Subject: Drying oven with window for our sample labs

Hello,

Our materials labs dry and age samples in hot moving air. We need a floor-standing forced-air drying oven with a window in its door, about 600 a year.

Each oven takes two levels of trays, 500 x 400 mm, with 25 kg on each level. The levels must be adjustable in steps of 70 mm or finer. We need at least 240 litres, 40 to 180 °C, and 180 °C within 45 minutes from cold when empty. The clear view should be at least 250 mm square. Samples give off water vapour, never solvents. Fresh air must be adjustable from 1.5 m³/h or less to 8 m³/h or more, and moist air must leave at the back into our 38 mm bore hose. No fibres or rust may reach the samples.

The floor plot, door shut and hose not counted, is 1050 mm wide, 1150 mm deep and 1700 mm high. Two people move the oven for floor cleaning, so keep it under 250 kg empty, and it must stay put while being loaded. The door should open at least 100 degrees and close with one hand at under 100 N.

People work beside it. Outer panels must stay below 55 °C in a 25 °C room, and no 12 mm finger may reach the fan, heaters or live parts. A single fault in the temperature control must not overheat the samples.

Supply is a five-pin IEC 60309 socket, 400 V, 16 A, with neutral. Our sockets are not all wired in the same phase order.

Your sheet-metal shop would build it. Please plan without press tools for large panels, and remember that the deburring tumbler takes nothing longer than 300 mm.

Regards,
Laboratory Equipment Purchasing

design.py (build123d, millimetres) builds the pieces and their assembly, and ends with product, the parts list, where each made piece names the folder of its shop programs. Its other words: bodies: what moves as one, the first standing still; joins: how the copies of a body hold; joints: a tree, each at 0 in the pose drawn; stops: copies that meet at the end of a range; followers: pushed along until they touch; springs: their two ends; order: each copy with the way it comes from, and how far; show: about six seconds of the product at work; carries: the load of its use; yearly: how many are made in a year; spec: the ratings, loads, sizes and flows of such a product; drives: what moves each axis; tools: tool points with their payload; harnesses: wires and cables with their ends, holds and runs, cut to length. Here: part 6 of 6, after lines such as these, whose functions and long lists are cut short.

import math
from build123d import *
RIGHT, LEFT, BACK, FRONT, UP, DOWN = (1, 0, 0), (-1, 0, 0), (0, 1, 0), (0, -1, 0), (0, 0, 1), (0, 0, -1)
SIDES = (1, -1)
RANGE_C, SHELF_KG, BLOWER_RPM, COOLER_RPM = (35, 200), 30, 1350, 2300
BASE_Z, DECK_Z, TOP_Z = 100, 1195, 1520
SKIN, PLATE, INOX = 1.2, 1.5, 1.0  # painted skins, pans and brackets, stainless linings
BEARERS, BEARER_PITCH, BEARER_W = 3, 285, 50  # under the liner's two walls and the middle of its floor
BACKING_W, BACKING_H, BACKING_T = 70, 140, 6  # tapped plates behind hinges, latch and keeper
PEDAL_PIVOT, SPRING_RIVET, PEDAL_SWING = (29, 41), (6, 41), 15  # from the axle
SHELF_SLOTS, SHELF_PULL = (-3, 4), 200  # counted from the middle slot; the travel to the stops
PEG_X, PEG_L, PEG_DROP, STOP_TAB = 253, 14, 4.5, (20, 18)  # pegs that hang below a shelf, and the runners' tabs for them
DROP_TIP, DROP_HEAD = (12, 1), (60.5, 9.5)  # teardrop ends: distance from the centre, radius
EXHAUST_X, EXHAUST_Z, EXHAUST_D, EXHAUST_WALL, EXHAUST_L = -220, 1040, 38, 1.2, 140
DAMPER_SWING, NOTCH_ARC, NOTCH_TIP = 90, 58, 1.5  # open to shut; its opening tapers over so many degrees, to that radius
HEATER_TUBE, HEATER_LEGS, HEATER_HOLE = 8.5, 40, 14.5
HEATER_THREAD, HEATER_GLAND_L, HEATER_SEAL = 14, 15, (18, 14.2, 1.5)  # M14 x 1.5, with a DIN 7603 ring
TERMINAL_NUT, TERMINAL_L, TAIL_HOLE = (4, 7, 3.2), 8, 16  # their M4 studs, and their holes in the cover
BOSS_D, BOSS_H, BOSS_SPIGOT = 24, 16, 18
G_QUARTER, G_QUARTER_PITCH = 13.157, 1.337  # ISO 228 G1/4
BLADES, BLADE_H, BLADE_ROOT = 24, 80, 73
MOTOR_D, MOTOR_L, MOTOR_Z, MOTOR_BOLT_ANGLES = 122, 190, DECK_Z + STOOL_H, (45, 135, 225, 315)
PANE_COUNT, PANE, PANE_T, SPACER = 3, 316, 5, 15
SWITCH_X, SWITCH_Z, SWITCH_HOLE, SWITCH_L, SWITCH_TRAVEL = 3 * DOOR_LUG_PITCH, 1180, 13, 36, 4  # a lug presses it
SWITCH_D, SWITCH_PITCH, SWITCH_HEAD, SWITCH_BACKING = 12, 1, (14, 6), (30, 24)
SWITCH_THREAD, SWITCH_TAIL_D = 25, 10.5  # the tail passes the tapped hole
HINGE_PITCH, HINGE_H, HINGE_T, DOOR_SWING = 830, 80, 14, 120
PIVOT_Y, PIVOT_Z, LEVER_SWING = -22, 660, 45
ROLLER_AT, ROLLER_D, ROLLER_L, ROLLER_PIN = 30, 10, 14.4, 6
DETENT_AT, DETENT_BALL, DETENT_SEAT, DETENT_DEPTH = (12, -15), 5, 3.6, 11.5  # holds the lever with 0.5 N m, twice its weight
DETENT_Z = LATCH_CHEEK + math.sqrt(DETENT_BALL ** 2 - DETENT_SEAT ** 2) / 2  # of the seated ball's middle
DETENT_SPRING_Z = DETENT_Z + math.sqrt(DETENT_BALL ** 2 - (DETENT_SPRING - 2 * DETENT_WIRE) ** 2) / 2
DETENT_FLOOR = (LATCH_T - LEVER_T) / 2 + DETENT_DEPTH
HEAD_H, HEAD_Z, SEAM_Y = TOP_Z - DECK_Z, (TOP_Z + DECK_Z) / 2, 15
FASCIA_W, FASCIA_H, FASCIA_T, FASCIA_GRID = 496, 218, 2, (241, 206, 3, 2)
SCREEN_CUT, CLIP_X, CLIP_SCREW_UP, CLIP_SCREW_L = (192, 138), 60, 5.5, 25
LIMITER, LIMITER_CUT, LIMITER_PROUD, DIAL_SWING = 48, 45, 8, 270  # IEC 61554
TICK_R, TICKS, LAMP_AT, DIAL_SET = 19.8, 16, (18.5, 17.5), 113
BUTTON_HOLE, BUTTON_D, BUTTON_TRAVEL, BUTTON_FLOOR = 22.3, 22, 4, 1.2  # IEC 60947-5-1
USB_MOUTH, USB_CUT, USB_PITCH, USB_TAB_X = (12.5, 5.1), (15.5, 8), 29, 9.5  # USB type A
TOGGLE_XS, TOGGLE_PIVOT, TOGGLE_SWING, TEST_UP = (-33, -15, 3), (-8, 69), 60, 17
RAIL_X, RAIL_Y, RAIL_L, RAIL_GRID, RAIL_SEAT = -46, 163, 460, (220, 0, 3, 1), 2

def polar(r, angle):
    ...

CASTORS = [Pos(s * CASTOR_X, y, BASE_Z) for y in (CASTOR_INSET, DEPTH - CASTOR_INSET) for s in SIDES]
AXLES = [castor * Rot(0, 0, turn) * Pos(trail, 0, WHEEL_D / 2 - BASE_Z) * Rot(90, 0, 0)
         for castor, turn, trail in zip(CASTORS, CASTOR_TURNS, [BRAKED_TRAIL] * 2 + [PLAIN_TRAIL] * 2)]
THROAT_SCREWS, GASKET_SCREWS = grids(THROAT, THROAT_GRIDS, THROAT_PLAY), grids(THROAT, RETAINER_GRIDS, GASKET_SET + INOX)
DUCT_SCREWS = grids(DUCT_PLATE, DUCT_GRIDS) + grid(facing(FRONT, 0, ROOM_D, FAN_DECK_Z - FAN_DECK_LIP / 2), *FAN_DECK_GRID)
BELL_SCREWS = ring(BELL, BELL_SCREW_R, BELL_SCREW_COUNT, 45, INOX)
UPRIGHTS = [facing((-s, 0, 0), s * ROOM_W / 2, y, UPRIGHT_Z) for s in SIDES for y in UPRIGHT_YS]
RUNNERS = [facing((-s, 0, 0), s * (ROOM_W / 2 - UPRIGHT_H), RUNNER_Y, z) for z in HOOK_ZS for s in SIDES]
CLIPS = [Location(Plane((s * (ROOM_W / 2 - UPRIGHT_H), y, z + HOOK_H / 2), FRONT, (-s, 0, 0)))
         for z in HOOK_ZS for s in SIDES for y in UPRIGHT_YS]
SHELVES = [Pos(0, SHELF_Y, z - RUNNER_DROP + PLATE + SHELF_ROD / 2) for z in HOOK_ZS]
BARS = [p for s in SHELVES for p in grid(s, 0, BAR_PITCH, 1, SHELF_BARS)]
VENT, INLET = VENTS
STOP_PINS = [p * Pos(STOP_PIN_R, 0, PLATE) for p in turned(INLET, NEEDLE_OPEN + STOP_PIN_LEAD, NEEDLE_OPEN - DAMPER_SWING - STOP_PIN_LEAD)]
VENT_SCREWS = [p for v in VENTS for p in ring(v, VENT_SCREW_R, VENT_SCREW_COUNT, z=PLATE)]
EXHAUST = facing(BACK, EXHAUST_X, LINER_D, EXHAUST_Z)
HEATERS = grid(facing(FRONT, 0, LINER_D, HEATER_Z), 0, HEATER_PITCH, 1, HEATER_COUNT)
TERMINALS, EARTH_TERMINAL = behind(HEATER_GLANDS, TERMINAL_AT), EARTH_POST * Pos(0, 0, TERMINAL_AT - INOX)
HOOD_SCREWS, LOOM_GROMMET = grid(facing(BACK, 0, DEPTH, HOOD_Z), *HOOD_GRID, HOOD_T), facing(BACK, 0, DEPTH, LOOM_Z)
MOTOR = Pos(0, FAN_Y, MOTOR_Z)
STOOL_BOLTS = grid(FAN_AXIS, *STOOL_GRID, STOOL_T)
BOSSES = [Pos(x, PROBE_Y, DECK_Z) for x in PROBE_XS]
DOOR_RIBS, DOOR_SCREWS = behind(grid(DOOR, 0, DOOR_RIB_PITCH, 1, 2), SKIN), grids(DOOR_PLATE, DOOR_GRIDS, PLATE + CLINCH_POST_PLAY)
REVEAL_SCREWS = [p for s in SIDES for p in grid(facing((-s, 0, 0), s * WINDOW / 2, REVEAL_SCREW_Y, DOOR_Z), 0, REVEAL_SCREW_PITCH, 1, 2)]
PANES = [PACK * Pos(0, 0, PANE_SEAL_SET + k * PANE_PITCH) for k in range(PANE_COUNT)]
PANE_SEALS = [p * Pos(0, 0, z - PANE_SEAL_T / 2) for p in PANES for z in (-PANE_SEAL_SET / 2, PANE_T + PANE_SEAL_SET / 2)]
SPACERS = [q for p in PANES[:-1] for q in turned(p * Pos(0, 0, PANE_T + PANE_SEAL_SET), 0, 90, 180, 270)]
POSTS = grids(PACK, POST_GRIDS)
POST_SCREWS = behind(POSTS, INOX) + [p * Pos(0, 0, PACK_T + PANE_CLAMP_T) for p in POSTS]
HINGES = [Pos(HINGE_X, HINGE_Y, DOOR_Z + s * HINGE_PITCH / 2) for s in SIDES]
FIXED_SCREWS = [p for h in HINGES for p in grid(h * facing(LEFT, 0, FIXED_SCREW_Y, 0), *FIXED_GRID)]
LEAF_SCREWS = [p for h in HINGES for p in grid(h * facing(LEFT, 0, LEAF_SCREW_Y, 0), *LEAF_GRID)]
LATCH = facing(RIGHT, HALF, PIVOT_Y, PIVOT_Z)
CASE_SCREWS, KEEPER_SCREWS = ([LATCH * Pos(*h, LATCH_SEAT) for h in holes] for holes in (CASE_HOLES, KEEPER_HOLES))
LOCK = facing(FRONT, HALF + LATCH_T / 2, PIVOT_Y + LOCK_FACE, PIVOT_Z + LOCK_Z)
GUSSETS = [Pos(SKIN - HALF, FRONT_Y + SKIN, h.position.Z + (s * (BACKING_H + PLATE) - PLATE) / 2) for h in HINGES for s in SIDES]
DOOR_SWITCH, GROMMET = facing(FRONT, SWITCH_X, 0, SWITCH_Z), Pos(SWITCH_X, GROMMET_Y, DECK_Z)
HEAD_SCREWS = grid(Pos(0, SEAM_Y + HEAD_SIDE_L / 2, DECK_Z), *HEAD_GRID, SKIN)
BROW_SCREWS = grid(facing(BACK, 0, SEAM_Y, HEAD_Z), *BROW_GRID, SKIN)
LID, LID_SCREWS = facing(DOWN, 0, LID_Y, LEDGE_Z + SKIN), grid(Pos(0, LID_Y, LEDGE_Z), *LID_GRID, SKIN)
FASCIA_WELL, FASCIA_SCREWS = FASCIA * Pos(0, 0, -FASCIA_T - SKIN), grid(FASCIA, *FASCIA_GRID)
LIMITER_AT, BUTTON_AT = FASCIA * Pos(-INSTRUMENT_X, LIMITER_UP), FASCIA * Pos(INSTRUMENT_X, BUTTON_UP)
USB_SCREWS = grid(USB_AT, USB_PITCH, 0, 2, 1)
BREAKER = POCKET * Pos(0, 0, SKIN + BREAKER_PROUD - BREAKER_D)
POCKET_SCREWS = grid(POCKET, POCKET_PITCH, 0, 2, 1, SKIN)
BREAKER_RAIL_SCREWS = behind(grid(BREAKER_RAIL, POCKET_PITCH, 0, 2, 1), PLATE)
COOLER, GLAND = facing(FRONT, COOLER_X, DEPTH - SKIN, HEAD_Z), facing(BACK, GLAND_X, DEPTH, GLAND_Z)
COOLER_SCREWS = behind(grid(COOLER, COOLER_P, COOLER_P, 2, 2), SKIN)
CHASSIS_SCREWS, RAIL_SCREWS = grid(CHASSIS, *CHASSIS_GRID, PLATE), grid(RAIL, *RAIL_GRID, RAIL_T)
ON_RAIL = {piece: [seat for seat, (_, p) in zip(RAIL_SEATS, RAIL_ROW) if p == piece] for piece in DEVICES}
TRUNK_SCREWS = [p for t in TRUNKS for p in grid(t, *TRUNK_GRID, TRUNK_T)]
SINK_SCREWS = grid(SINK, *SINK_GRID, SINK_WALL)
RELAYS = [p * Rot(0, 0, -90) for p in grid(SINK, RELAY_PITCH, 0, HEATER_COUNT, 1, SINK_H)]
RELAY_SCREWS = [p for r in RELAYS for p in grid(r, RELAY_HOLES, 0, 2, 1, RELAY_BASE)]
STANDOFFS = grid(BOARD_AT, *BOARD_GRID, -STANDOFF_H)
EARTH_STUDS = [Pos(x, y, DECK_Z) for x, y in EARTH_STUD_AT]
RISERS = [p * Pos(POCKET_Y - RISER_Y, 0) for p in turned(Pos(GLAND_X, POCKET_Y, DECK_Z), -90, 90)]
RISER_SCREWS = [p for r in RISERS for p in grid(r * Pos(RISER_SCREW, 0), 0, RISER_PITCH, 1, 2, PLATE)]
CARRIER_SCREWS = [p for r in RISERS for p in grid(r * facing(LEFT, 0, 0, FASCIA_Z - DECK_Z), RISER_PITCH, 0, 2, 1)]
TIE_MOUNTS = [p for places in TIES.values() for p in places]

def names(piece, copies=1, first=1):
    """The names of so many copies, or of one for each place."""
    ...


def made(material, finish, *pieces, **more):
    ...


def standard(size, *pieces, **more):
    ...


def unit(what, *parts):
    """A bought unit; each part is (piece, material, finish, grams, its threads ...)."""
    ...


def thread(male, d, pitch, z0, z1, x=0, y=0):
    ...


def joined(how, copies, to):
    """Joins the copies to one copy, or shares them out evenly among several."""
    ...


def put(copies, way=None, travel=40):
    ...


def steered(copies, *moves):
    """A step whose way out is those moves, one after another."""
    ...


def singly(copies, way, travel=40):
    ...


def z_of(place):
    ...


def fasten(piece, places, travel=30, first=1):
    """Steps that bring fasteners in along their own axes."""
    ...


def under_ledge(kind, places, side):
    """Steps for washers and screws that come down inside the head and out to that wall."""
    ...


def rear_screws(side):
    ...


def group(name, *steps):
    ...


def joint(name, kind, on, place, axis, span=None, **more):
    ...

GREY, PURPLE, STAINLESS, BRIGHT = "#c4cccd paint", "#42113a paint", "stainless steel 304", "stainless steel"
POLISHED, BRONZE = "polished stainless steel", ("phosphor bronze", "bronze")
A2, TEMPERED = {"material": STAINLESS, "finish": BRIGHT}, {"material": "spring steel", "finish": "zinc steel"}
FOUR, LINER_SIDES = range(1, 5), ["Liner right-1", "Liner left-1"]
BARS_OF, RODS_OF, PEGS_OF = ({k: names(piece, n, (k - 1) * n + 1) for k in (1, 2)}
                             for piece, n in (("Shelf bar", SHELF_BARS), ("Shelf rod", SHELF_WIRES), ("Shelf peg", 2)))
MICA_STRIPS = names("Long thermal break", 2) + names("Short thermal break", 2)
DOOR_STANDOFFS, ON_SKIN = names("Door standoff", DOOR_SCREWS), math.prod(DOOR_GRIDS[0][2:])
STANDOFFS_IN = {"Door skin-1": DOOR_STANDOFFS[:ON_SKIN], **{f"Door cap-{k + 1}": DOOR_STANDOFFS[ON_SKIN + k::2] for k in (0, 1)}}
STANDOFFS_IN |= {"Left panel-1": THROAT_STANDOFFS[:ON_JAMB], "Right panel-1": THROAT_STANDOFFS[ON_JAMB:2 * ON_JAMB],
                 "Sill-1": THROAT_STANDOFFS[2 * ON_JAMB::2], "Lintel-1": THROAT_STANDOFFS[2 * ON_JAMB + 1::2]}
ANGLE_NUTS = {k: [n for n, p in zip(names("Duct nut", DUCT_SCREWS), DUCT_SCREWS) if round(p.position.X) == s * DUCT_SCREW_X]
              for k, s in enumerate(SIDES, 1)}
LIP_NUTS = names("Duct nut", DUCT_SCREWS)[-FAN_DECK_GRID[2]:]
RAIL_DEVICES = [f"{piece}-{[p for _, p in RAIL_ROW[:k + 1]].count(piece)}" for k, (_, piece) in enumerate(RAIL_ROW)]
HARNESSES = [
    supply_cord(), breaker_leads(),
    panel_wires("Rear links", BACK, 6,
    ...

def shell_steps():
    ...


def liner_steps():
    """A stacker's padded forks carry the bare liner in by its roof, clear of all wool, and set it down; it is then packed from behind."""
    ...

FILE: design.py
def air_steps():
    return [
        group("vent cup", put("Vent cup-1"), put("Vent tube-1", LEFT)), put("@vent cup", RIGHT, 120), put("Vent plate-1", RIGHT),
        group("inlet cup", put("Inlet cup-1"), put("Vent tube-2", RIGHT)),
        group("inlet", put("Inlet plate-1"), put(names("Damper stop", STOP_PINS), LEFT), put("Damper bush-1", RIGHT, 120),
              *singly(["Friction washer-1", "Damper pointer-1", "Damper knob-1"], LEFT),
              *singly(["Damper shim-1", "Damper spring-1", "Damper-1", "@inlet cup", "Damper washer-1", "Damper nut-1"], RIGHT, 120)),
        put("@inlet", LEFT, 120), *fasten("Vent screw", VENT_SCREWS),
        group("impeller", put("Impeller disc-1"), put("Impeller hub-1", UP),
              put(names("Impeller vane", BLADES), DOWN), put("Impeller ring-1", DOWN)),
        put("@impeller", FRONT, 750), put("Shaft seal-1", UP),
        group("motor", put("Motor stool-1"), put(["Motor case-1", "Motor shaft-1"], UP, 220), put(names("Motor bolt", 4), DOWN, 80),
              *[steered(f"Motor {part}-{k}", (0, 0, lift), polar(90, angle))
                for part, lift in (("washer", 15), ("lock washer", 15), ("nut", 10)) for k, angle in enumerate(MOTOR_BOLT_ANGLES, 1)],
              put("Shaft cap-1", DOWN, 200), put("Set screw-2", FRONT, 90)),
        put("@motor", UP, 200), *fasten("Stool lock washer", STOOL_BOLTS), *fasten("Stool bolt", STOOL_BOLTS),
        put("Set screw-1", FRONT, 650),
        steered("Inlet bell-1", (0, 0, -50), (0, -750, 0)), *fasten("Bell washer", BELL_SCREWS), *fasten("Bell screw", BELL_SCREWS),
        group("duct plate", put("Duct plate-1"), put(names("Duct rib", 2), BACK)),
        put("@duct plate", FRONT, 550), *fasten("Duct plate washer", DUCT_SCREWS, 550),
        *fasten("Duct washer", DUCT_SCREWS, 550), *fasten("Duct screw", DUCT_SCREWS, 550),
        put(names("Thermocouple", 2), UP, 220),
    ]


def shelf_steps():
    steps = []
    for k, runner in enumerate(RUNNERS, 1):
        steps += [group(f"runner {k}", put(f"Runner-{k}"), put(names("Runner hook", 2, 2 * k - 1), UP)),
                  steered(f"@runner {k}", (0, 0, 3.75), (0, 8.5, 0), Vector(z_of(runner)) * 40, (0, -520, 0))]
    for k in (1, 2):
        steps += [group(f"shelf {k}", put(f"Shelf frame-{k}"), put(BARS_OF[k], UP), put(RODS_OF[k], UP), put(PEGS_OF[k], DOWN)),
                  steered(f"@shelf {k}", (0, 0, PEG_DROP + 1), (0, -550, 0))]
    return steps


def glazing_steps():
    steps = [put("Door pan-1"), put("Door plate-1", FRONT),
             put(names("Pane post", POSTS), FRONT, 60), put(names("Post screw", POSTS), BACK), put(names("Post sleeve", POSTS), FRONT, 70)]
    for k in range(PANE_COUNT):
        if k:
            first, *others = names("Pane spacer", 4, 4 * k - 3)
            steps += [group(f"spacer {k}", put(first), *singly(others, FRONT)), put(f"@spacer {k}", FRONT, 70)]
        steps += singly([f"Pane seal-{2 * k + 1}", f"Pane-{k + 1}", f"Pane seal-{2 * k + 2}"], FRONT, 70)
    return steps + [put("Pane clamp-1", FRONT), put(names("Post screw", POSTS, len(POSTS) + 1), FRONT), put("Plug wool-1", FRONT, 70)]


def door_steps():
    return [
        put(names("Long gasket", 2), FRONT), put(names("Short gasket", 2), FRONT),
        put(names("Long retainer", 2) + names("Short retainer", 2), FRONT), *fasten("Retainer screw", GASKET_SCREWS),
        group("door", put("Door skin-1"), put(STANDOFFS_IN["Door skin-1"], FRONT, 20),
              put(names("Door backing", 2), RIGHT, 100), put("Latch backing-1", LEFT, 100), put(names("Door gusset", GUSSETS), RIGHT, 100),
              put(names("Window bracket", 2) + names("Door rib", 2), BACK, 120),
              *[group(f"cap {k}", put(f"Door cap-{k}"), put(STANDOFFS_IN[f"Door cap-{k}"], FRONT, 20)) for k in (1, 2)],
              put("@cap 1", DOWN), put("@cap 2", UP),
              group("surround", put("Window frame-1"), *singly(names("Window reveal", 2), BACK, 90)),
              put("@surround", FRONT, 100), *fasten("Reveal screw", REVEAL_SCREWS), put("Door wool-1", BACK, 120),
              put(names("Long door break", 2) + names("Short door break", 2), BACK),
              group("glazed pan", *glazing_steps()), put("@glazed pan", BACK, 60),
              *fasten("Door washer", DOOR_SCREWS), *fasten("Door screw", DOOR_SCREWS),
              *[put([f"{part}-{k}" for part in ("Door leaf", "Fixed leaf", "Hinge pin", "Thrust washer")], LEFT) for k in (1, 2)],
              *fasten("Leaf screw", LEAF_SCREWS)),
        put("@door", FRONT, 150), *fasten("Hinge screw", FIXED_SCREWS),
        put(["Latch case-1", "Latch lever-1", "Pivot sleeve-1", "Detent ball-1", "Detent spring-1", "Lock barrel-1", "Lock pin-1",
             "Lock core-1", "Lock tongue-1"], RIGHT),
        put(["Pivot screw-1", *names("Latch screw", 2)], RIGHT),
        {**put(["Keeper-1", "Keeper roller-1", "Roller pin-1"], BACK), "turn": {"at": list(LATCH.position), "axis": RIGHT, "angle": 50}},
        *fasten("Keeper screw", KEEPER_SCREWS),
        put(names("Key", 2), FRONT), {**put("Key ring-1"), "in_place": "opened"},
    ]


def head_steps():
    return [
        group("head left", put("Head left-1"), put("Lid ledge-2", RIGHT, 60), put(names("Lid nut", 3), DOWN)),
        put("@head left", LEFT, 80), *under_ledge("Head", HEAD_SCREWS, -1),
        group("head front", put("Head front-1"), put("Fascia well-1", BACK, 140), put(names("Front nut", 4), FRONT),
              put("Head cap-1", DOWN), put("Head cap-2", UP), put(names("Fascia nut", 6), BACK, 140)),
        put("@head front", FRONT, 60), *under_ledge("Front", BROW_SCREWS, -1),
        group("switchgear", put("Mounting plate-1"), put(names("Standoff", STANDOFFS), DOWN),
              put(["Long rail-1", *names("Wire duct", 2), "Heat sink-1"], UP),
              *fasten("Rail screw", RAIL_SCREWS), *fasten("Trunking screw", TRUNK_SCREWS, 80), *fasten("Sink screw", SINK_SCREWS, 60),
              *singly(RAIL_DEVICES, RIGHT, RAIL_L + 20),
              put(names("Solid state relay", RELAYS), UP), *fasten("Relay screw", RELAY_SCREWS),
              put("Controller board-1", UP), put(names("Board screw", STANDOFFS), UP)),
        put("@switchgear", UP, HEAD_H + 20), *fasten("Plate washer", CHASSIS_SCREWS), *fasten("Plate screw", CHASSIS_SCREWS),
        put(names("Cord bracket", RISERS), UP), *fasten("Riser screw", RISER_SCREWS),
        group("isolator", put("Short rail-1"), put(["Main breaker-1", "Breaker toggle-1", "Test button-1"], BACK, 130),
              put("Breaker bracket-1", UP, 80), *fasten("Bracket screw", BREAKER_RAIL_SCREWS)),
        put("@isolator", UP, 100), *fasten("Carrier screw", CARRIER_SCREWS),
        group("fascia", put("Fascia-1"), put("Fascia earth tab-1", BACK), put(["Touch panel-1", "Touch screen-1"], FRONT),
              *[steered(names("Panel clip", 2, first), (0, -2.8, 0), (0, 0, s * 60)) for first, s in zip((1, 3), SIDES)],
              put(names("Clip screw", 4), BACK),
              put(["Limiter-1", "Limiter dial-1", "Dial cap-1"], FRONT, 90), put("Limiter clip-1", BACK, 90),
              put(["Button barrel-1", "Power button-1"], FRONT), put("Button nut-1", BACK), put("Button block-1", BACK),
              put("USB socket-1", BACK), *fasten("USB screw", USB_SCREWS), put("USB cap-1", FRONT)),
        put("@fascia", FRONT, 120), *fasten("Fascia screw", FASCIA_SCREWS),
        group("head rear", put("Head rear-1"), put(["Cooling fan-1", "Cooling rotor-1"], FRONT),
              put(names("Cooler nut", 2), LEFT), put(names("Cooler nut", 2, 3), RIGHT), *fasten("Cooler screw", COOLER_SCREWS),
              put(["Cord gland-1", "Loom grommet-1"], BACK), put("Gland nut-1", FRONT)),
        put("@head rear", BACK, 60), *rear_screws(-1),
        *fasten("Tie mount", TIE_MOUNTS), *fasten("Mount screw", TIE_MOUNTS), put("Mains plug-1", BACK),
    ]


def closing_steps():
    """After the harnesses are fitted."""
    return [
        *fasten("Earth washer", EARTH_STUDS), *fasten("Earth nut", EARTH_STUDS), put(names("Wire duct cover", 2), UP, 300),
        put(names("Terminal washer", len(TERMINALS) + 1), BACK), put([*names("Terminal nut", TERMINALS), "Earth screw-1"], BACK),
        put("Terminal hood-1", BACK, 60), *fasten("Hood washer", HOOD_SCREWS), *fasten("Hood screw", HOOD_SCREWS),
        group("head right", put("Head right-1"), put(["Breaker pocket-1", "Lid ledge-1"], LEFT, 60), put(names("Lid nut", 3, 4), DOWN)),
        put("@head right", RIGHT, 80), *under_ledge("Head", HEAD_SCREWS, 1), *under_ledge("Front", BROW_SCREWS, 1), *rear_screws(1),
        *fasten("Pocket washer", POCKET_SCREWS), *fasten("Pocket screw", POCKET_SCREWS),
        group("lid", put("Lid-1"), put(["Panel rib-7", "Lid earth tab-1"], DOWN)),
        put("@lid", UP), *fasten("Lid screw", LID_SCREWS),
    ]


product = {
    "name": "Forced-air drying oven with window, 270 litres",
    "yearly": 600,
    "pieces": {
        **made("steel DC01", GREY, "Base pan", "Cross channel", "Long channel", "Right panel", "Left panel", "Deck", "Deck stiffener",
               "Sill", "Lintel", "Rear rail", "Rear cover", "Panel rib", "Hinge stile", "Motor stool", "Terminal hood",
               "Head front", "Head cap", "Head right", "Head left", "Head rear", "Lid ledge", "Lid", "Fascia well", "Breaker pocket"),
        **made("mild steel S235", GREY, "Castor pad", "Wall backing", "Keeper backing"),
        **made("mild steel S235", GREY, "Switch backing", threads=[thread(False, SWITCH_D, SWITCH_PITCH, 0, BACKING_T)]),
        **made("mild steel S235", GREY, "Probe boss", threads=[thread(False, G_QUARTER, G_QUARTER_PITCH, -PLATE, BOSS_H)]),
        **made("steel DC01", PURPLE, "Door skin", "Door cap", "Door gusset", "Window frame", "Window reveal", "Window bracket"),
        **made("steel DC01", PURPLE, "Door rib", folder="panel_rib"),
        **made("mild steel S235", PURPLE, "Door backing", "Latch backing"),
        **made("galvanised steel DX51D", "zinc steel", "Mounting plate", "Breaker bracket", "Cord bracket"),
        **made(STAINLESS, BRIGHT, "Liner floor", "Liner right", "Liner left", "Intake duct", "Duct rib", "Inlet bell", "Exhaust pipe",
               "Liner roof", "Liner back", "Throat", "Long retainer", "Short retainer", "Duct angle", "Duct plate", "Inlet deck", "Scroll",
               "Element comb", "Earth post", "Star link", "Upright", "Runner", "Runner hook", "Shelf frame", "Shelf bar", "Shelf rod",
               "Shelf peg", "Vent plate", "Inlet plate", "Vent cup", "Vent tube", "Damper pointer", "Damper knob", "Damper spring",
               "Impeller disc", "Impeller ring", "Impeller vane", "Impeller hub", "Shaft sleeve", "Tube flange", "Door plate",
               "Door pan", "Pane spacer", "Pane post", "Pane clamp", "Inlet cup", "Intake lid", "Intake spigot"),
        **made("brass C260", "brass", "Damper"),
        **made("PEEK", "#c9b99b plastic", "Damper bush"),
        **made("PTFE", "white plastic", "Shaft seal"),
        **made("aluminium 5052-H32", "#9b9eae paint", "Fascia"),
        **made("aluminium 6061-T6", "aluminium", "Shaft cap"),
        **made("aluminium 6063-T6", "aluminium", "Heat sink"),
        **made("silicone", "#55585a rubber", "Long gasket", "Short gasket", "Post sleeve"),
        **made("foam", "#55585a rubber", "Pane seal"),  # closed-cell silicone sponge for 230 C
        **made("mica sheet", "#b5ab94 plastic", "Long thermal break", "Short thermal break", "Long door break", "Short door break"),
        **made("ceramic fibre board", "white", "Bearer"),
        **made("FR4", "green plastic", "Controller board"),
        **{slab: {"bought": f"stone wool slab 80 kg/m3, cut to size for the {slab.lower().removesuffix(' wool')}",
                  "material": "mineral wool", "finish": "#c9b678 felt", "grams": grams}
           for slab, grams in (("Floor wool", 1830), ("Side wool", 3320), ("Right liner wool", 2270), ("Left liner wool", 2270),
                               ("Right roof wool", 1375), ("Left roof wool", 1375), ("Rear wool", 4400), ("Door wool", 4120),
                               ("Plug wool", 1610), ("Hinge floor wool", 1825), ("Hinge side wool", 3260), ("Deck wool", 1410),
                               ("Intake wool", 115))},
        **unit("toughened glass pane 316 x 316 x 5, edges ground, hard heat-reflecting oxide coating on one face",
               ("Pane", "glass", "clear", 1250)),  # the coated face looks into a gap
        **unit("swivel castor with brake, 70 x 30 nylon, plate 77 x 67 x 3, 150 kg", ("Castor plate", "zinc steel", "zinc steel", 185),
               ("Castor fork", "zinc steel", "zinc steel", 305),
               ("Castor wheel", "PA6", "#d2cfa6 plastic", 110), ("Castor pedal", "zinc steel", "zinc steel", 45)),
        **unit("swivel castor, 70 x 30 nylon, plate 77 x 67 x 3, 150 kg", ("Rear castor plate", "zinc steel", "zinc steel", 185),
               ("Rear castor fork", "zinc steel", "zinc steel", 270),
               ("Rear castor wheel", "PA6", "#d2cfa6 plastic", 110)),
        **unit("tubular heating element 230 V 1500 W, moving air, 8.5 tube in four passes, M14, cold ends 130",
               ("Heater", "stainless steel 321", BRIGHT, 675,
                *[thread(True, HEATER_THREAD, 1.5, 0, -HEATER_GLAND_L, s * HEATER_LEGS / 2) for s in SIDES]),
               ("Terminal bead", "steatite", "white", 0.8), ("Terminal stud", STAINLESS, BRIGHT, 1.8, thread(True, 4, 0.7, 0, TERMINAL_L))),
        **unit("long-shaft oven induction motor IEC 63 B5, 0.18 kW, 1350 rpm, 230/400 V, class H, shaft 14 x 190",
               ("Motor case", "aluminium", "grey paint", 4100), ("Motor shaft", STAINLESS, BRIGHT, 440)),
        **unit("temperature probe K, 6 x 200, G1/4, cable, 1000 C",
               ("Thermocouple", "stainless steel", BRIGHT, 66, thread(True, G_QUARTER, G_QUARTER_PITCH, 0, -12))),
        **unit("edge-mounted oven door hinge, cast stainless, 80 high, with slotted leaf and 120 degree stop",
               ("Fixed leaf", STAINLESS, BRIGHT, 225), ("Door leaf", STAINLESS, BRIGHT, 540), ("Hinge pin", *BRONZE, 38),
               ("Thrust washer", *BRONZE, 0.7)),
        **unit("edge-mounted oven door compression latch, cast stainless, with hold-open detent and key lock",
               ("Latch case", STAINLESS, POLISHED, 470), ("Latch lever", STAINLESS, POLISHED, 405), ("Pivot sleeve", *BRONZE, 4),
               ("Detent ball", "stainless steel 440C", BRIGHT, 0.5), ("Detent spring", STAINLESS, BRIGHT, 0.35),
               ("Lock barrel", "brass", "chrome", 6), ("Lock pin", STAINLESS, BRIGHT, 0.3), ("Lock core", "brass", "chrome", 5),
               ("Lock tongue", "zinc steel", "zinc steel", 1.2)),
        **unit("adjustable roller keeper for the oven door latch", ("Keeper", STAINLESS, POLISHED, 325), ("Keeper roller", *BRONZE, 6),
               ("Roller pin", STAINLESS, BRIGHT, 4.4)),
        **unit("key for the oven door latch", ("Key", "brass", "nickel", 4)),
        **unit("split key ring 16", ("Key ring", "spring steel", "nickel", 0.5)),
        **unit("door plunger switch M12, 1 NO, 24 V 3 A, 125 C",
               ("Door switch", "brass", "nickel", 30, thread(True, SWITCH_D, SWITCH_PITCH, 0, -SWITCH_THREAD)),
               ("Switch plunger", STAINLESS, BRIGHT, 4)),
        **unit("push-in rubber grommet with a tapered lip, hole 16, bore 8, panel 1.5", ("Grommet", "rubber", "black rubber", 1)),
        **unit("push-in silicone membrane grommet, hole 40, for a tube of 25, 250 C", ("Sleeve grommet", "silicone", "#a9472f rubber", 3)),
        **unit("push-in silicone membrane grommet, hole 50, for a tube of 38, 250 C", ("Intake grommet", "silicone", "#a9472f rubber", 4)),
        **unit("push-in silicone membrane grommet, hole 20, for a tube of 6, 250 C", ("Probe grommet", "silicone", "#a9472f rubber", 1.5)),
        **unit("push-in rubber grommet with a tapered lip, hole 20, bore 12, panel 1.2", ("Loom grommet", "rubber", "black rubber", 1.5)),
        **unit("touch panel 7 inch, cut-out 192 x 138, 24 V 6 W", ("Touch panel", "PC-ABS V0", "#3b3c3c plastic", 600),
               ("Touch screen", "glass", "#3a414b plastic", 50),
               ("Panel clip", "zinc steel", "zinc steel", 8, thread(False, 4, 0.7, -8, -20, y=CLIP_SCREW_UP))),
        **unit("analogue temperature limiter 48 x 48, type K, 0 to 300 C, 230 V, relay 3 A", ("Limiter", "PC V0", "#76896b plastic", 130),
               ("Limiter dial", "PC", "#2c2f2e plastic", 4), ("Dial cap", "aluminium", "chrome", 0.3)),
        **unit("mounting clip for a 48 x 48 instrument", ("Limiter clip", "acetal (POM)", "black plastic", 10)),
        **unit("push button 22 mm with metal bezel, latching, 1 NO, 230 V 3 A",
               ("Button barrel", "zinc", "aluminium", 20, thread(True, 22, 1.5, -1, -14)), ("Power button", "PC", "#0b8f7b plastic", 2.5),
               ("Button nut", "PA6", "grey plastic", 3, thread(False, 22, 1.5, 0, 5)), ("Button block", "PA6", "grey plastic", 30)),
        **unit("USB-A panel socket with lead and dust cap",
               ("USB socket", "PVC", "black plastic", 20,
                *[thread(False, 3, 0.5, -FASCIA_T, -FASCIA_T - 9, s * USB_PITCH / 2) for s in SIDES]),
               ("USB cap", "silicone", "#e6d957 plastic", 1)),
        **unit("residual-current circuit breaker 4-pole C10 400 V 30 mA", ("Main breaker", "PA6-GF30 V0", "white plastic", 420),
               ("Breaker toggle", "PA6 V0", "#1479cc plastic", 6), ("Test button", "PA6 V0", "#c4573c plastic", 0.2)),
        **unit("axial fan 120 x 120 x 25 with brushless motor, 24 V, 135 m3/h",
               ("Cooling fan", "pbt, glass-filled", "black plastic", 101.5),
               ("Cooling rotor", "pbt, glass-filled, on a steel ring magnet", "dark grey plastic", 70)),
        **unit("nylon cable gland M20 x 1.5 with locknut, closed on a cord of 9.5",
               ("Cord gland", "PA6", "black plastic", 12, thread(True, 20, 1.5, 0, -9)),
               ("Gland nut", "PA6", "black plastic", 2, thread(False, 20, 1.5, 0, 6))),
        **unit("DIN rail 35 x 7.5, 143 long", ("Short rail", "zinc steel", "zinc steel", 48)),
        **unit("DIN rail 35 x 7.5, 460 long", ("Long rail", "zinc steel", "zinc steel", 175)),
        **unit("end clip for a 35 mm rail", ("End stop", "PA6 V0", "grey plastic", 9)),
        **unit("rail power supply 24 V 2.5 A 60 W", ("Power supply", "PC V0", "dark grey plastic", 330)),
        **unit("circuit breaker 1-pole C2 230 V", ("Control breaker", "PA6-GF30 V0", "white plastic", 67)),
        **unit("motor protection circuit breaker 3-pole 0.4 to 0.63 A 400 V",
               ("Overload breaker", "PA6-GF30 V0", "light grey plastic", 260)),
        **unit("side-mounted auxiliary contact 1 NO for the motor protection circuit breaker, 24 V 6 A",
               ("Auxiliary contact", "PA6-GF30 V0", "light grey plastic", 50)),
        **unit("contactor 3-pole 9 A with 1 NO, coil 24 V DC 3 W with suppressor",
               ("Blower contactor", "PA6-GF30 V0", "light grey plastic", 130)),
        **unit("contactor 3-pole 25 A, coil 24 V DC 5.4 W with suppressor", ("Safety contactor", "PA6-GF30 V0", "light grey plastic", 254)),
        **unit("phase sequence and phase loss relay, 3 x 208 to 480 V, 1 changeover 5 A, 17.5 wide",
               ("Phase relay", "PA6-GF30 V0", "light grey plastic", 80)),
        **unit("rail terminal 4 mm2 32 A", ("Rail terminal", "PA6 V0", "grey plastic", 9)),
        **unit("rail earth terminal 4 mm2, its foot clamped to the rail", ("Earth terminal", "PA6 V0", "#8fb52a plastic", 20)),
        **unit("rail terminal block for four wires, 4 mm2 32 A", ("Four-wire terminal", "PA6 V0", "grey plastic", 18)),
        **unit("rail terminal block for six wires, 4 mm2 32 A", ("Six-wire terminal", "PA6 V0", "grey plastic", 27)),
        **unit("rail fuse holder 3-pole, with three fuses 10 x 38, gR 10 A 690 V",
               ("Fuse holder", "PA6-GF30 V0", "light grey plastic", 190)),
        **unit("slotted wiring duct 40 x 60 with cover, 500 long", ("Wire duct", "PVC", "grey plastic", 125),
               ("Wire duct cover", "PVC", "grey plastic", 52)),
        **unit("screw-on saddle mount for cable ties, 22 x 16", ("Tie mount", "PA6", "white plastic", 2.5)),
        **unit("weld-on earth tab 6.3 x 0.8, steel", ("Lid earth tab", "steel DC01", "steel", 0.8)),
        **unit("weld-on earth tab 6.3 x 0.8, aluminium", ("Fascia earth tab", "aluminium 5052-H32", "aluminium", 0.3)),
        **unit("mains plug IEC 60309, 16 A 400 V, 3P+N+E, with phase inverter", ("Mains plug", "PA6", "#b5282a plastic", 170)),
        **unit("solid state relay 25 A, 24 to 380 V AC, control 3 to 32 V DC", ("Solid state relay", "PBT-GF30 V0", "black plastic", 103)),
        **unit("PTFE shim washer 6.2 x 18 x 0.3", ("Damper shim", "PTFE", "white plastic", 0.15)),
        **unit("stainless weld pin ISO 13918 UT 3 x 6", ("Damper stop", STAINLESS, BRIGHT, 0.35)),
        **unit("flat sealing ring DIN 7603 14 x 18 x 1.5, copper, for M14", ("Element seal", "copper", "copper", 1.3)),
        **standard("spring lock washer M5, DIN 127 B, 5.1 x 9.2 x 1.2", "Earth washer", grams=0.4, **TEMPERED),
        **standard("spring lock washer M6, DIN 127 B, 6.1 x 11.8 x 1.6", "Stool lock washer", grams=0.9, **TEMPERED),
        **standard("spring lock washer M8, DIN 127 B, 8.1 x 14.8 x 2", "Motor lock washer", grams=1.7, **TEMPERED),
        **standard("toothed lock washer M4, DIN 6797 A, 4.3 x 8 x 0.5", "Cover washer", "Rear washer", "Pocket washer", "Hood washer",
                   grams=0.1, **TEMPERED),
        **standard("stainless toothed lock washer M4, DIN 6797 A, 4.3 x 8 x 0.5", "Duct washer", "Bell washer", "Terminal washer",
                   grams=0.1, **A2),
        **standard("large stainless washer M4, ISO 7093, 4.3 x 12 x 1", "Door washer", grams=0.8, **A2),
        **standard("toothed lock washer M5, DIN 6797 A, 5.3 x 10 x 0.6", "Head washer", "Front washer", "Plate washer",
                   grams=0.2, **TEMPERED),
        **standard("stainless penny washer M4, 4.3 x 16 x 1.2", "Throat washer", "Duct plate washer", grams=1.8, **A2),
        **standard("TAPPING 4.2x9.5", "Cover screw", "Hood screw", "Vent screw", "Flange screw", "Carrier screw",
                   "Reveal screw", "Rear screw", "Pocket screw", "Bracket screw",
                   "Riser screw", "Rail screw", "Trunking screw", "Sink screw", "Mount screw", **A2),
        **standard("ISO7380 M4x6", "Retainer screw", "Throat screw", **A2),
        **standard("ISO7380 M4x8", "Post screw", "Lid screw", "Fascia screw", "Relay screw", "Duct screw", "Bell screw", "Door screw",
                   "Earth screw", **A2),
        **standard("ISO7380 M4x12", "Cooler screw"),
        **standard("ISO7380 M5x10", "Head screw", "Front screw", "Plate screw"),
        **standard("ISO7045 M3x6", "USB screw", "Board screw"),
        **standard("ISO7045 M4x25", "Clip screw"),
        **standard("ISO4762 M5x20", "Latch screw", "Keeper screw", **A2),  # fitted with thread-locking compound
        **standard("ISO4762 M6x16", "Hinge screw", "Leaf screw", **A2),  # fitted with thread-locking compound
        **standard("ISO10642 M4x30", "Pivot screw", **A2),  # fitted with thread-locking compound
        **standard("ISO4026 M6x10", "Set screw", **A2),  # fitted with thread-locking compound for 230 C
        **standard("ISO4017 M6x16", "Stool bolt"),
        **standard("ISO4017 M8x16", "Castor bolt"),  # fitted with thread-locking compound
        **standard("ISO4017 M8x25", "Motor bolt"),
        **standard("ISO10511 M4", "Cooler nut"),
        **standard("ISO4032 M4", "Terminal nut", **A2),
        **standard("ISO4032 M5", "Earth nut"),
        **standard("ISO4032 M8", "Motor nut"),
        **standard("ISO4035 M14x1.5", "Element nut", **A2),
        **unit("all-metal self-locking nut M6, DIN 980 V, stainless", ("Damper nut", STAINLESS, BRIGHT, 2.7, thread(False, 6, 1, 0, 6))),
        **standard("ISO7089 M8", "Motor washer"),
        **standard("NYLON M6", "Friction washer", "Damper washer"),
        **standard("CLINCH M4", "Lid nut", "Fascia nut"),
        **standard("CLINCH M4", "Duct nut", "Bell nut", **A2),  # of the hardened stainless grade that clinches into 304
        **standard("CLINCH M5", "Deck nut", "Front nut"),
        **standard("CLINCH M6", "Stool nut"),
        **standard("STUD M5x16", "Earth stud"),
        **standard("STANDOFF M3x10", "Standoff"),
        **standard("STANDOFF M4x3", "Retainer standoff", **A2),  # of the hardened stainless grade that clinches into 304
        **standard("STANDOFF M4x5", "Door standoff", "Throat standoff", **A2),
    },
    "bodies": {
        "frame": ["Base pan-1"],
        "door": ["Door skin-1", *names("Door rib", 2), *names("Door cap", 2), *names("Door backing", 2), "Latch backing-1", "Door wool-1",
                 *names("Door gusset", GUSSETS), "Plug wool-1", "Door plate-1", "Door pan-1", *names("Door screw", DOOR_SCREWS),
                 *DOOR_STANDOFFS, *names("Door washer", DOOR_SCREWS), *names("Long door break", 2), *names("Short door break", 2),
                 "Window frame-1", *names("Window reveal", 2), *names("Window bracket", 2), *names("Reveal screw", 4),
                 *names("Pane", PANES), *names("Pane seal", PANE_SEALS), *names("Pane spacer", SPACERS),
                 *names("Pane post", POSTS), *names("Post sleeve", POSTS), "Pane clamp-1", *names("Post screw", POST_SCREWS),
                 *names("Door leaf", 2), *names("Hinge pin", 2), *names("Leaf screw", LEAF_SCREWS),
                 "Latch case-1", "Pivot sleeve-1", "Pivot screw-1", *names("Latch screw", 2)],
        "lever": ["Latch lever-1", "Lock barrel-1", "Lock pin-1", "Detent spring-1"],
        "detent": ["Detent ball-1"],
        "key": ["Lock core-1", "Lock tongue-1", "Key-1", "Key ring-1", "Key-2"],
        "roller": ["Keeper roller-1"],
        "plunger": ["Switch plunger-1"],
        "blower": ["Motor shaft-1", "Impeller hub-1", "Impeller disc-1", "Impeller ring-1", *names("Impeller vane", BLADES), "Shaft cap-1",
                   *names("Set screw", 2)],
        "cooler": ["Cooling rotor-1"],
        "damper": ["Damper knob-1", "Damper pointer-1", "Damper-1", "Damper spring-1", "Damper washer-1", "Damper nut-1"],
        "toggle": ["Breaker toggle-1"],
        "button": ["Power button-1"],
        "dial": ["Limiter dial-1", "Dial cap-1"],
        **{f"shelf {k}": [f"Shelf frame-{k}", *BARS_OF[k], *RODS_OF[k], *PEGS_OF[k]] for k in (1, 2)},
        **{f"{part} {k}": [f"Castor {part}-{k}"] for part in ("fork", "wheel", "pedal") for k in (1, 2)},
        **{f"{part} {k + 2}": [f"Rear castor {part}-{k}"] for part in ("fork", "wheel") for k in (1, 2)},
    },
    "joins": [
        # spot, plug and short fillet welds of the shell, the door skin and the head
        *joined("weld", [*names("Cross channel", 2), *names("Long channel", BEARERS), "Right panel-1", "Left panel-1", "Sill-1",
                         "Rear rail-2"], "Base pan-1"),
        *[[long, cross, "weld"] for long in names("Long channel", BEARERS) for cross in names("Cross channel", 2)],
        *joined("weld", names("Castor pad", 4), names("Cross channel", 2)),
        *joined("weld", ["Right panel-1", "Left panel-1", "Lintel-1", "Rear rail-1", *names("Deck stiffener", 2), *names("Probe boss", 2)],
                "Deck-1"),
        *joined("weld", names("Wall backing", 2), "Left panel-1"), ["Keeper backing-1", "Right panel-1", "weld"],
        *joined("weld", [*names("Door cap", 2), *names("Door backing", 2), "Latch backing-1", *names("Window bracket", 2),
                         *names("Door rib", 2)], "Door skin-1"),
        *[["Hinge stile-1", to, "weld"] for to in ("Left panel-1", *names("Wall backing", 2), "Castor pad-2", "Deck-1")],
        *joined("weld", names("Door gusset", GUSSETS), "Door skin-1"), ["Switch backing-1", "Deck-1", "weld"],
        *joined("weld", names("Door gusset", GUSSETS), names("Door backing", 2)),
        *joined("weld", names("Panel rib", 6), ["Right panel-1", "Left panel-1", "Rear cover-1"]), ["Panel rib-7", "Lid-1", "weld"],
        *joined("weld", names("Window reveal", 2), "Window frame-1"),
        *joined("weld", [*names("Head cap", 2), "Fascia well-1"], "Head front-1"),
        *joined("weld", ["Lid ledge-1", "Breaker pocket-1"], "Head right-1"), ["Lid ledge-2", "Head left-1", "weld"],
        # TIG seams and spot welds of the stainless work; the corners of Door pan and Intake duct are welded shut too
        *[[side, wall, "weld"] for side in LINER_SIDES for wall in ("Liner floor-1", "Liner roof-1", "Liner back-1", "Throat-1")],
        *[[level, end, "weld"] for level in ("Liner floor-1", "Liner roof-1") for end in ("Liner back-1", "Throat-1")],
        *joined("weld", names("Upright", 4), LINER_SIDES), *joined("weld", names("Duct angle", 2), LINER_SIDES),
        *joined("weld", ["Inlet deck-1", "Exhaust pipe-1", "Earth post-1", *names("Element comb", 2)], "Liner back-1"),
        ["Scroll-1", "Inlet deck-1", "weld"],
        *joined("weld", names("Runner hook", CLIPS), names("Runner", RUNNERS)),
        *joined("weld", names("Intake spigot", 2), LINER_SIDES), *joined("weld", names("Duct rib", 2), "Duct plate-1"),
        *[[f"Intake {part}-{k}", f"Intake lid-{k}", "weld"] for part in ("spigot", "duct") for k in (1, 2)],
        *joined("weld", names("Vent tube", 2), ["Vent cup-1", "Inlet cup-1"]), ["Door pan-1", "Door plate-1", "weld"],
        *joined("weld", ["Impeller hub-1", *names("Impeller vane", BLADES)], "Impeller disc-1"),
        *joined("weld", names("Impeller vane", BLADES), "Impeller ring-1"),
        ["Shaft sleeve-1", "Tube flange-1", "weld"], *[[peg, BARS_OF[k][-1], "weld"] for k in (1, 2) for peg in PEGS_OF[k]],
        *[[f"Pane spacer-{first + k}", f"Pane spacer-{first + (k + 1) % 4}", "weld"] for first in (1, 5) for k in range(4)],
        # resistance welds of the shelves
        *joined("weld", names("Shelf bar", BARS), names("Shelf frame", 2)),
        *[[rod, under, "weld"] for k in (1, 2) for under in (f"Shelf frame-{k}", *BARS_OF[k]) for rod in RODS_OF[k]],
        # self-clinching nuts, studs and standoffs
        *joined("press", names("Deck nut", HEAD_SCREWS + CHASSIS_SCREWS) + names("Earth stud", EARTH_STUDS), "Deck-1"),
        *joined("press", names("Stool nut", 4), ["Deck stiffener-2", "Deck stiffener-1"]),
        *joined("press", names("Front nut", 4), "Head front-1"), *joined("press", names("Lid nut", 6), ["Lid ledge-2", "Lid ledge-1"]),
        *joined("press", names("Fascia nut", 6), "Fascia well-1"), *joined("press", names("Standoff", STANDOFFS), "Mounting plate-1"),
        *[[nut, f"Duct angle-{k}", "press"] for k, nuts in ANGLE_NUTS.items() for nut in nuts],
        *joined("press", LIP_NUTS + names("Bell nut", BELL_SCREWS), "Inlet deck-1"),
        *joined("press", names("Retainer standoff", GASKET_SCREWS), "Throat-1"),
        *[[standoff, sheet, "press"] for sheet, standoffs in STANDOFFS_IN.items() for standoff in standoffs],
        # what rests, sticks or clips on
        *joined("rests", names("Runner hook", CLIPS), names("Upright", UPRIGHTS) * len(SHELVES)),
        *joined("rests", names("Bearer", BEARERS), names("Long channel", BEARERS)),
        *[["Liner floor-1", bearer, "rests"] for bearer in names("Bearer", BEARERS)],
        ["Deck wool-1", "Deck-1", "glue"],  # silicate cement
        *joined("glue", MICA_STRIPS, ["Right panel-1", "Left panel-1", "Lintel-1", "Sill-1"]),  # silicone adhesive, 250 C
        *[[long, short, "glue"] for long in names("Long gasket", 2) for short in names("Short gasket", 2)],  # silicone adhesive, 250 C
        ["Key-1", "Lock core-1", "rests"],  # the lock's sprung wafers hold it
        *joined("linked", names("Key", 2), "Key ring-1"),
        ["Touch screen-1", "Touch panel-1", "glue"], ["USB cap-1", "USB socket-1", "press"], ["Limiter clip-1", "Limiter-1", "clamp"],
        *joined("clamp", names("End stop", ON_RAIL["End stop"]), "Long rail-1"),
        # stud welds
        *joined("weld", ["Lid earth tab-1", "Fascia earth tab-1"], ["Lid-1", "Fascia-1"]),
        *joined("weld", names("Damper stop", STOP_PINS), "Inlet plate-1"),
    ],

    "joints": [
        joint("door", "hinge", "frame", HINGES[0], DOWN, [0, DOOR_SWING], after={"lever": LEVER_SWING},
              holds_by=["Latch lever-1", "Keeper roller-1"]),
        joint("lever", "hinge", "door", LATCH, LEFT, [0, LEVER_SWING], holds_by=["Detent ball-1", "Latch case-1"]),
        joint("detent", "slide", "lever", LATCH * Pos(*DETENT_AT, DETENT_Z), RIGHT, [0, 1]),
        joint("key", "hinge", "lever", LOCK, FRONT, [0, 90], holds_by=["Lock core-1", "Lock barrel-1"]),
        joint("roller", "hinge", "frame", LATCH * Pos(ROLLER_AT, 0), RIGHT),
        joint("plunger", "slide", "frame", DOOR_SWITCH, FRONT, [0, SWITCH_TRAVEL]),
        joint("blower", "hinge", "frame", MOTOR, DOWN),
        joint("cooler", "hinge", "frame", COOLER, FRONT),
        joint("damper", "hinge", "frame", INLET, RIGHT, [0, DAMPER_SWING], holds_by=["Damper-1", "Inlet cup-1"]),
        joint("toggle", "hinge", "frame", BREAKER * Pos(0, *TOGGLE_PIVOT), FRONT, [0, TOGGLE_SWING],
              holds_by=["Breaker toggle-1", "Main breaker-1"]),
        joint("button", "slide", "frame", BUTTON_AT, BACK, [0, BUTTON_TRAVEL], holds_by=["Power button-1", "Button barrel-1"]),
        joint("dial", "hinge", "frame", LIMITER_AT, BACK, [-DIAL_SET, DIAL_SWING - DIAL_SET], holds_by=["Limiter dial-1", "Limiter-1"]),
        *[joint(f"shelf {k}", "slide", "frame", shelf, FRONT, [0, SHELF_PULL], after={"lever": LEVER_SWING, "door": DOOR_SWING})
          for k, shelf in enumerate(SHELVES, 1)],
        *[joint(f"fork {k}", "hinge", "frame", castor, UP) for k, castor in zip(FOUR, CASTORS)],
        *[joint(f"wheel {k}", "hinge", f"fork {k}", axle, z_of(axle)) for k, axle in zip(FOUR, AXLES)],
        *[joint(f"pedal {k}", "hinge", f"fork {k}", axle * Pos(*PEDAL_PIVOT), z_of(axle), [-PEDAL_SWING, 0],
                holds_by=[f"Castor pedal-{k}", f"Castor fork-{k}"]) for k, axle in zip((1, 2), AXLES)],
    ],
    "stops": [
        {"joint": "door", "at": DOOR_SWING, "between": ["Door leaf-1", "Fixed leaf-1"]},
        {"joint": "lever", "at": 0, "between": ["Latch lever-1", "Latch case-1"]},
        {"joint": "lever", "at": LEVER_SWING, "between": ["Latch lever-1", "Latch case-1"]},
        *[{"joint": "damper", "at": at, "between": ["Damper pointer-1", f"Damper stop-{k}"]} for k, at in enumerate((0, DAMPER_SWING), 1)],
        *[{"joint": f"shelf {k}", "at": 0, "between": [f"Shelf frame-{k}", "Duct plate-1"]} for k in (1, 2)],
        *[{"joint": f"shelf {k}", "at": SHELF_PULL, "between": [PEGS_OF[k][0], f"Runner-{2 * k}"]} for k in (1, 2)],
    ],
    "followers": [{"joint": "plunger", "between": ["Switch plunger-1", "Door plate-1"], "toward": 1},
                  {"joint": "detent", "between": ["Detent ball-1", "Latch case-1"], "toward": -1}],
    "springs": [{"copy": "Detent spring-1", "from": ["lever", list((LATCH * Pos(*DETENT_AT, DETENT_FLOOR)).position)],
                 "to": ["detent", list((LATCH * Pos(*DETENT_AT, DETENT_SPRING_Z)).position)]}],
    "drives": [
        {"joint": "blower", "by": ["Motor case-1", "Motor shaft-1"], "rated": 1.27, "peak": 2.8, "speed": BLOWER_RPM * 6, "brake": False},
        {"joint": "cooler", "by": ["Cooling fan-1", "Cooling rotor-1"], "rated": 0.008, "peak": 0.016, "speed": COOLER_RPM * 6,
         "brake": False},
    ],
    "harnesses": HARNESSES,
    "tools": [{"on": f"Shelf frame-{k}", "at": list(shelf.position), "payload_kg": SHELF_KG} for k, shelf in enumerate(SHELVES, 1)],
    "carries": [{"on": rods, "newtons": 10 * SHELF_KG} for rods in RODS_OF.values()],
    "order": shell_steps() + liner_steps() + air_steps() + shelf_steps() + door_steps() + head_steps() + closing_steps(),
    "show": [
        {"move": {"pedal 1": -PEDAL_SWING, "pedal 2": -PEDAL_SWING, "lever": LEVER_SWING}, "seconds": 0.5},
        {"move": {"door": DOOR_SWING}, "seconds": 1.2},
        {"move": {"shelf 1": SHELF_PULL, "shelf 2": SHELF_PULL}, "seconds": 0.6},
        {"move": {"shelf 1": 0, "shelf 2": 0}, "seconds": 0.6},
        {"move": {"door": 0}, "seconds": 1.2},
        {"move": {"lever": 0}, "seconds": 0.4},
        {"move": {"toggle": TOGGLE_SWING, "dial": 80, "damper": DAMPER_SWING / 2}, "seconds": 0.5},
        {"move": {"button": BUTTON_TRAVEL}, "seconds": 0.3},
        {"move": {"blower": 1080, "cooler": 1800}, "seconds": 1.5, "steady": True},
    ],
    "spec": {
        "size": [None, None, TOP_Z],
        "grams": 190000,
        "volts": 400, "watts": 4750, "rpm": BLOWER_RPM, "range_c": list(RANGE_C),
        "hot": {heater: 550 for heater in names("Heater", HEATERS)},  # the sheath, at 2.8 W/cm2 in air of 200 C and 1 m/s
        "wetted": ["Liner floor-1", *LINER_SIDES, "Liner roof-1", "Liner back-1", "Duct plate-1", "Door pan-1", "Pane-1", "Impeller disc-1",
                   *names("Shelf frame", 2), *names("Long gasket", 2), *names("Short gasket", 2), "Pane seal-1", "Exhaust pipe-1",
                   "Shaft seal-1"],
        "meets": ["hot air", "water vapour"],
        "flows": [{"of": "air", "bar": 0.002, "in": list((vent * Pos(0, DROP_HEAD[0], PLATE / 2)).position),
                   "out": list((EXHAUST * Pos(0, 0, EXHAUST_L - 2)).position), "bore": 6, **valve}
                  for vent, valve in ((INLET, {"open": {"damper": 0}, "shut": {"damper": DAMPER_SWING}}),
                                      (VENT, {}))],
        "mates": [[boss, "G1/4"] for boss in names("Probe boss", BOSSES)],
    },
}
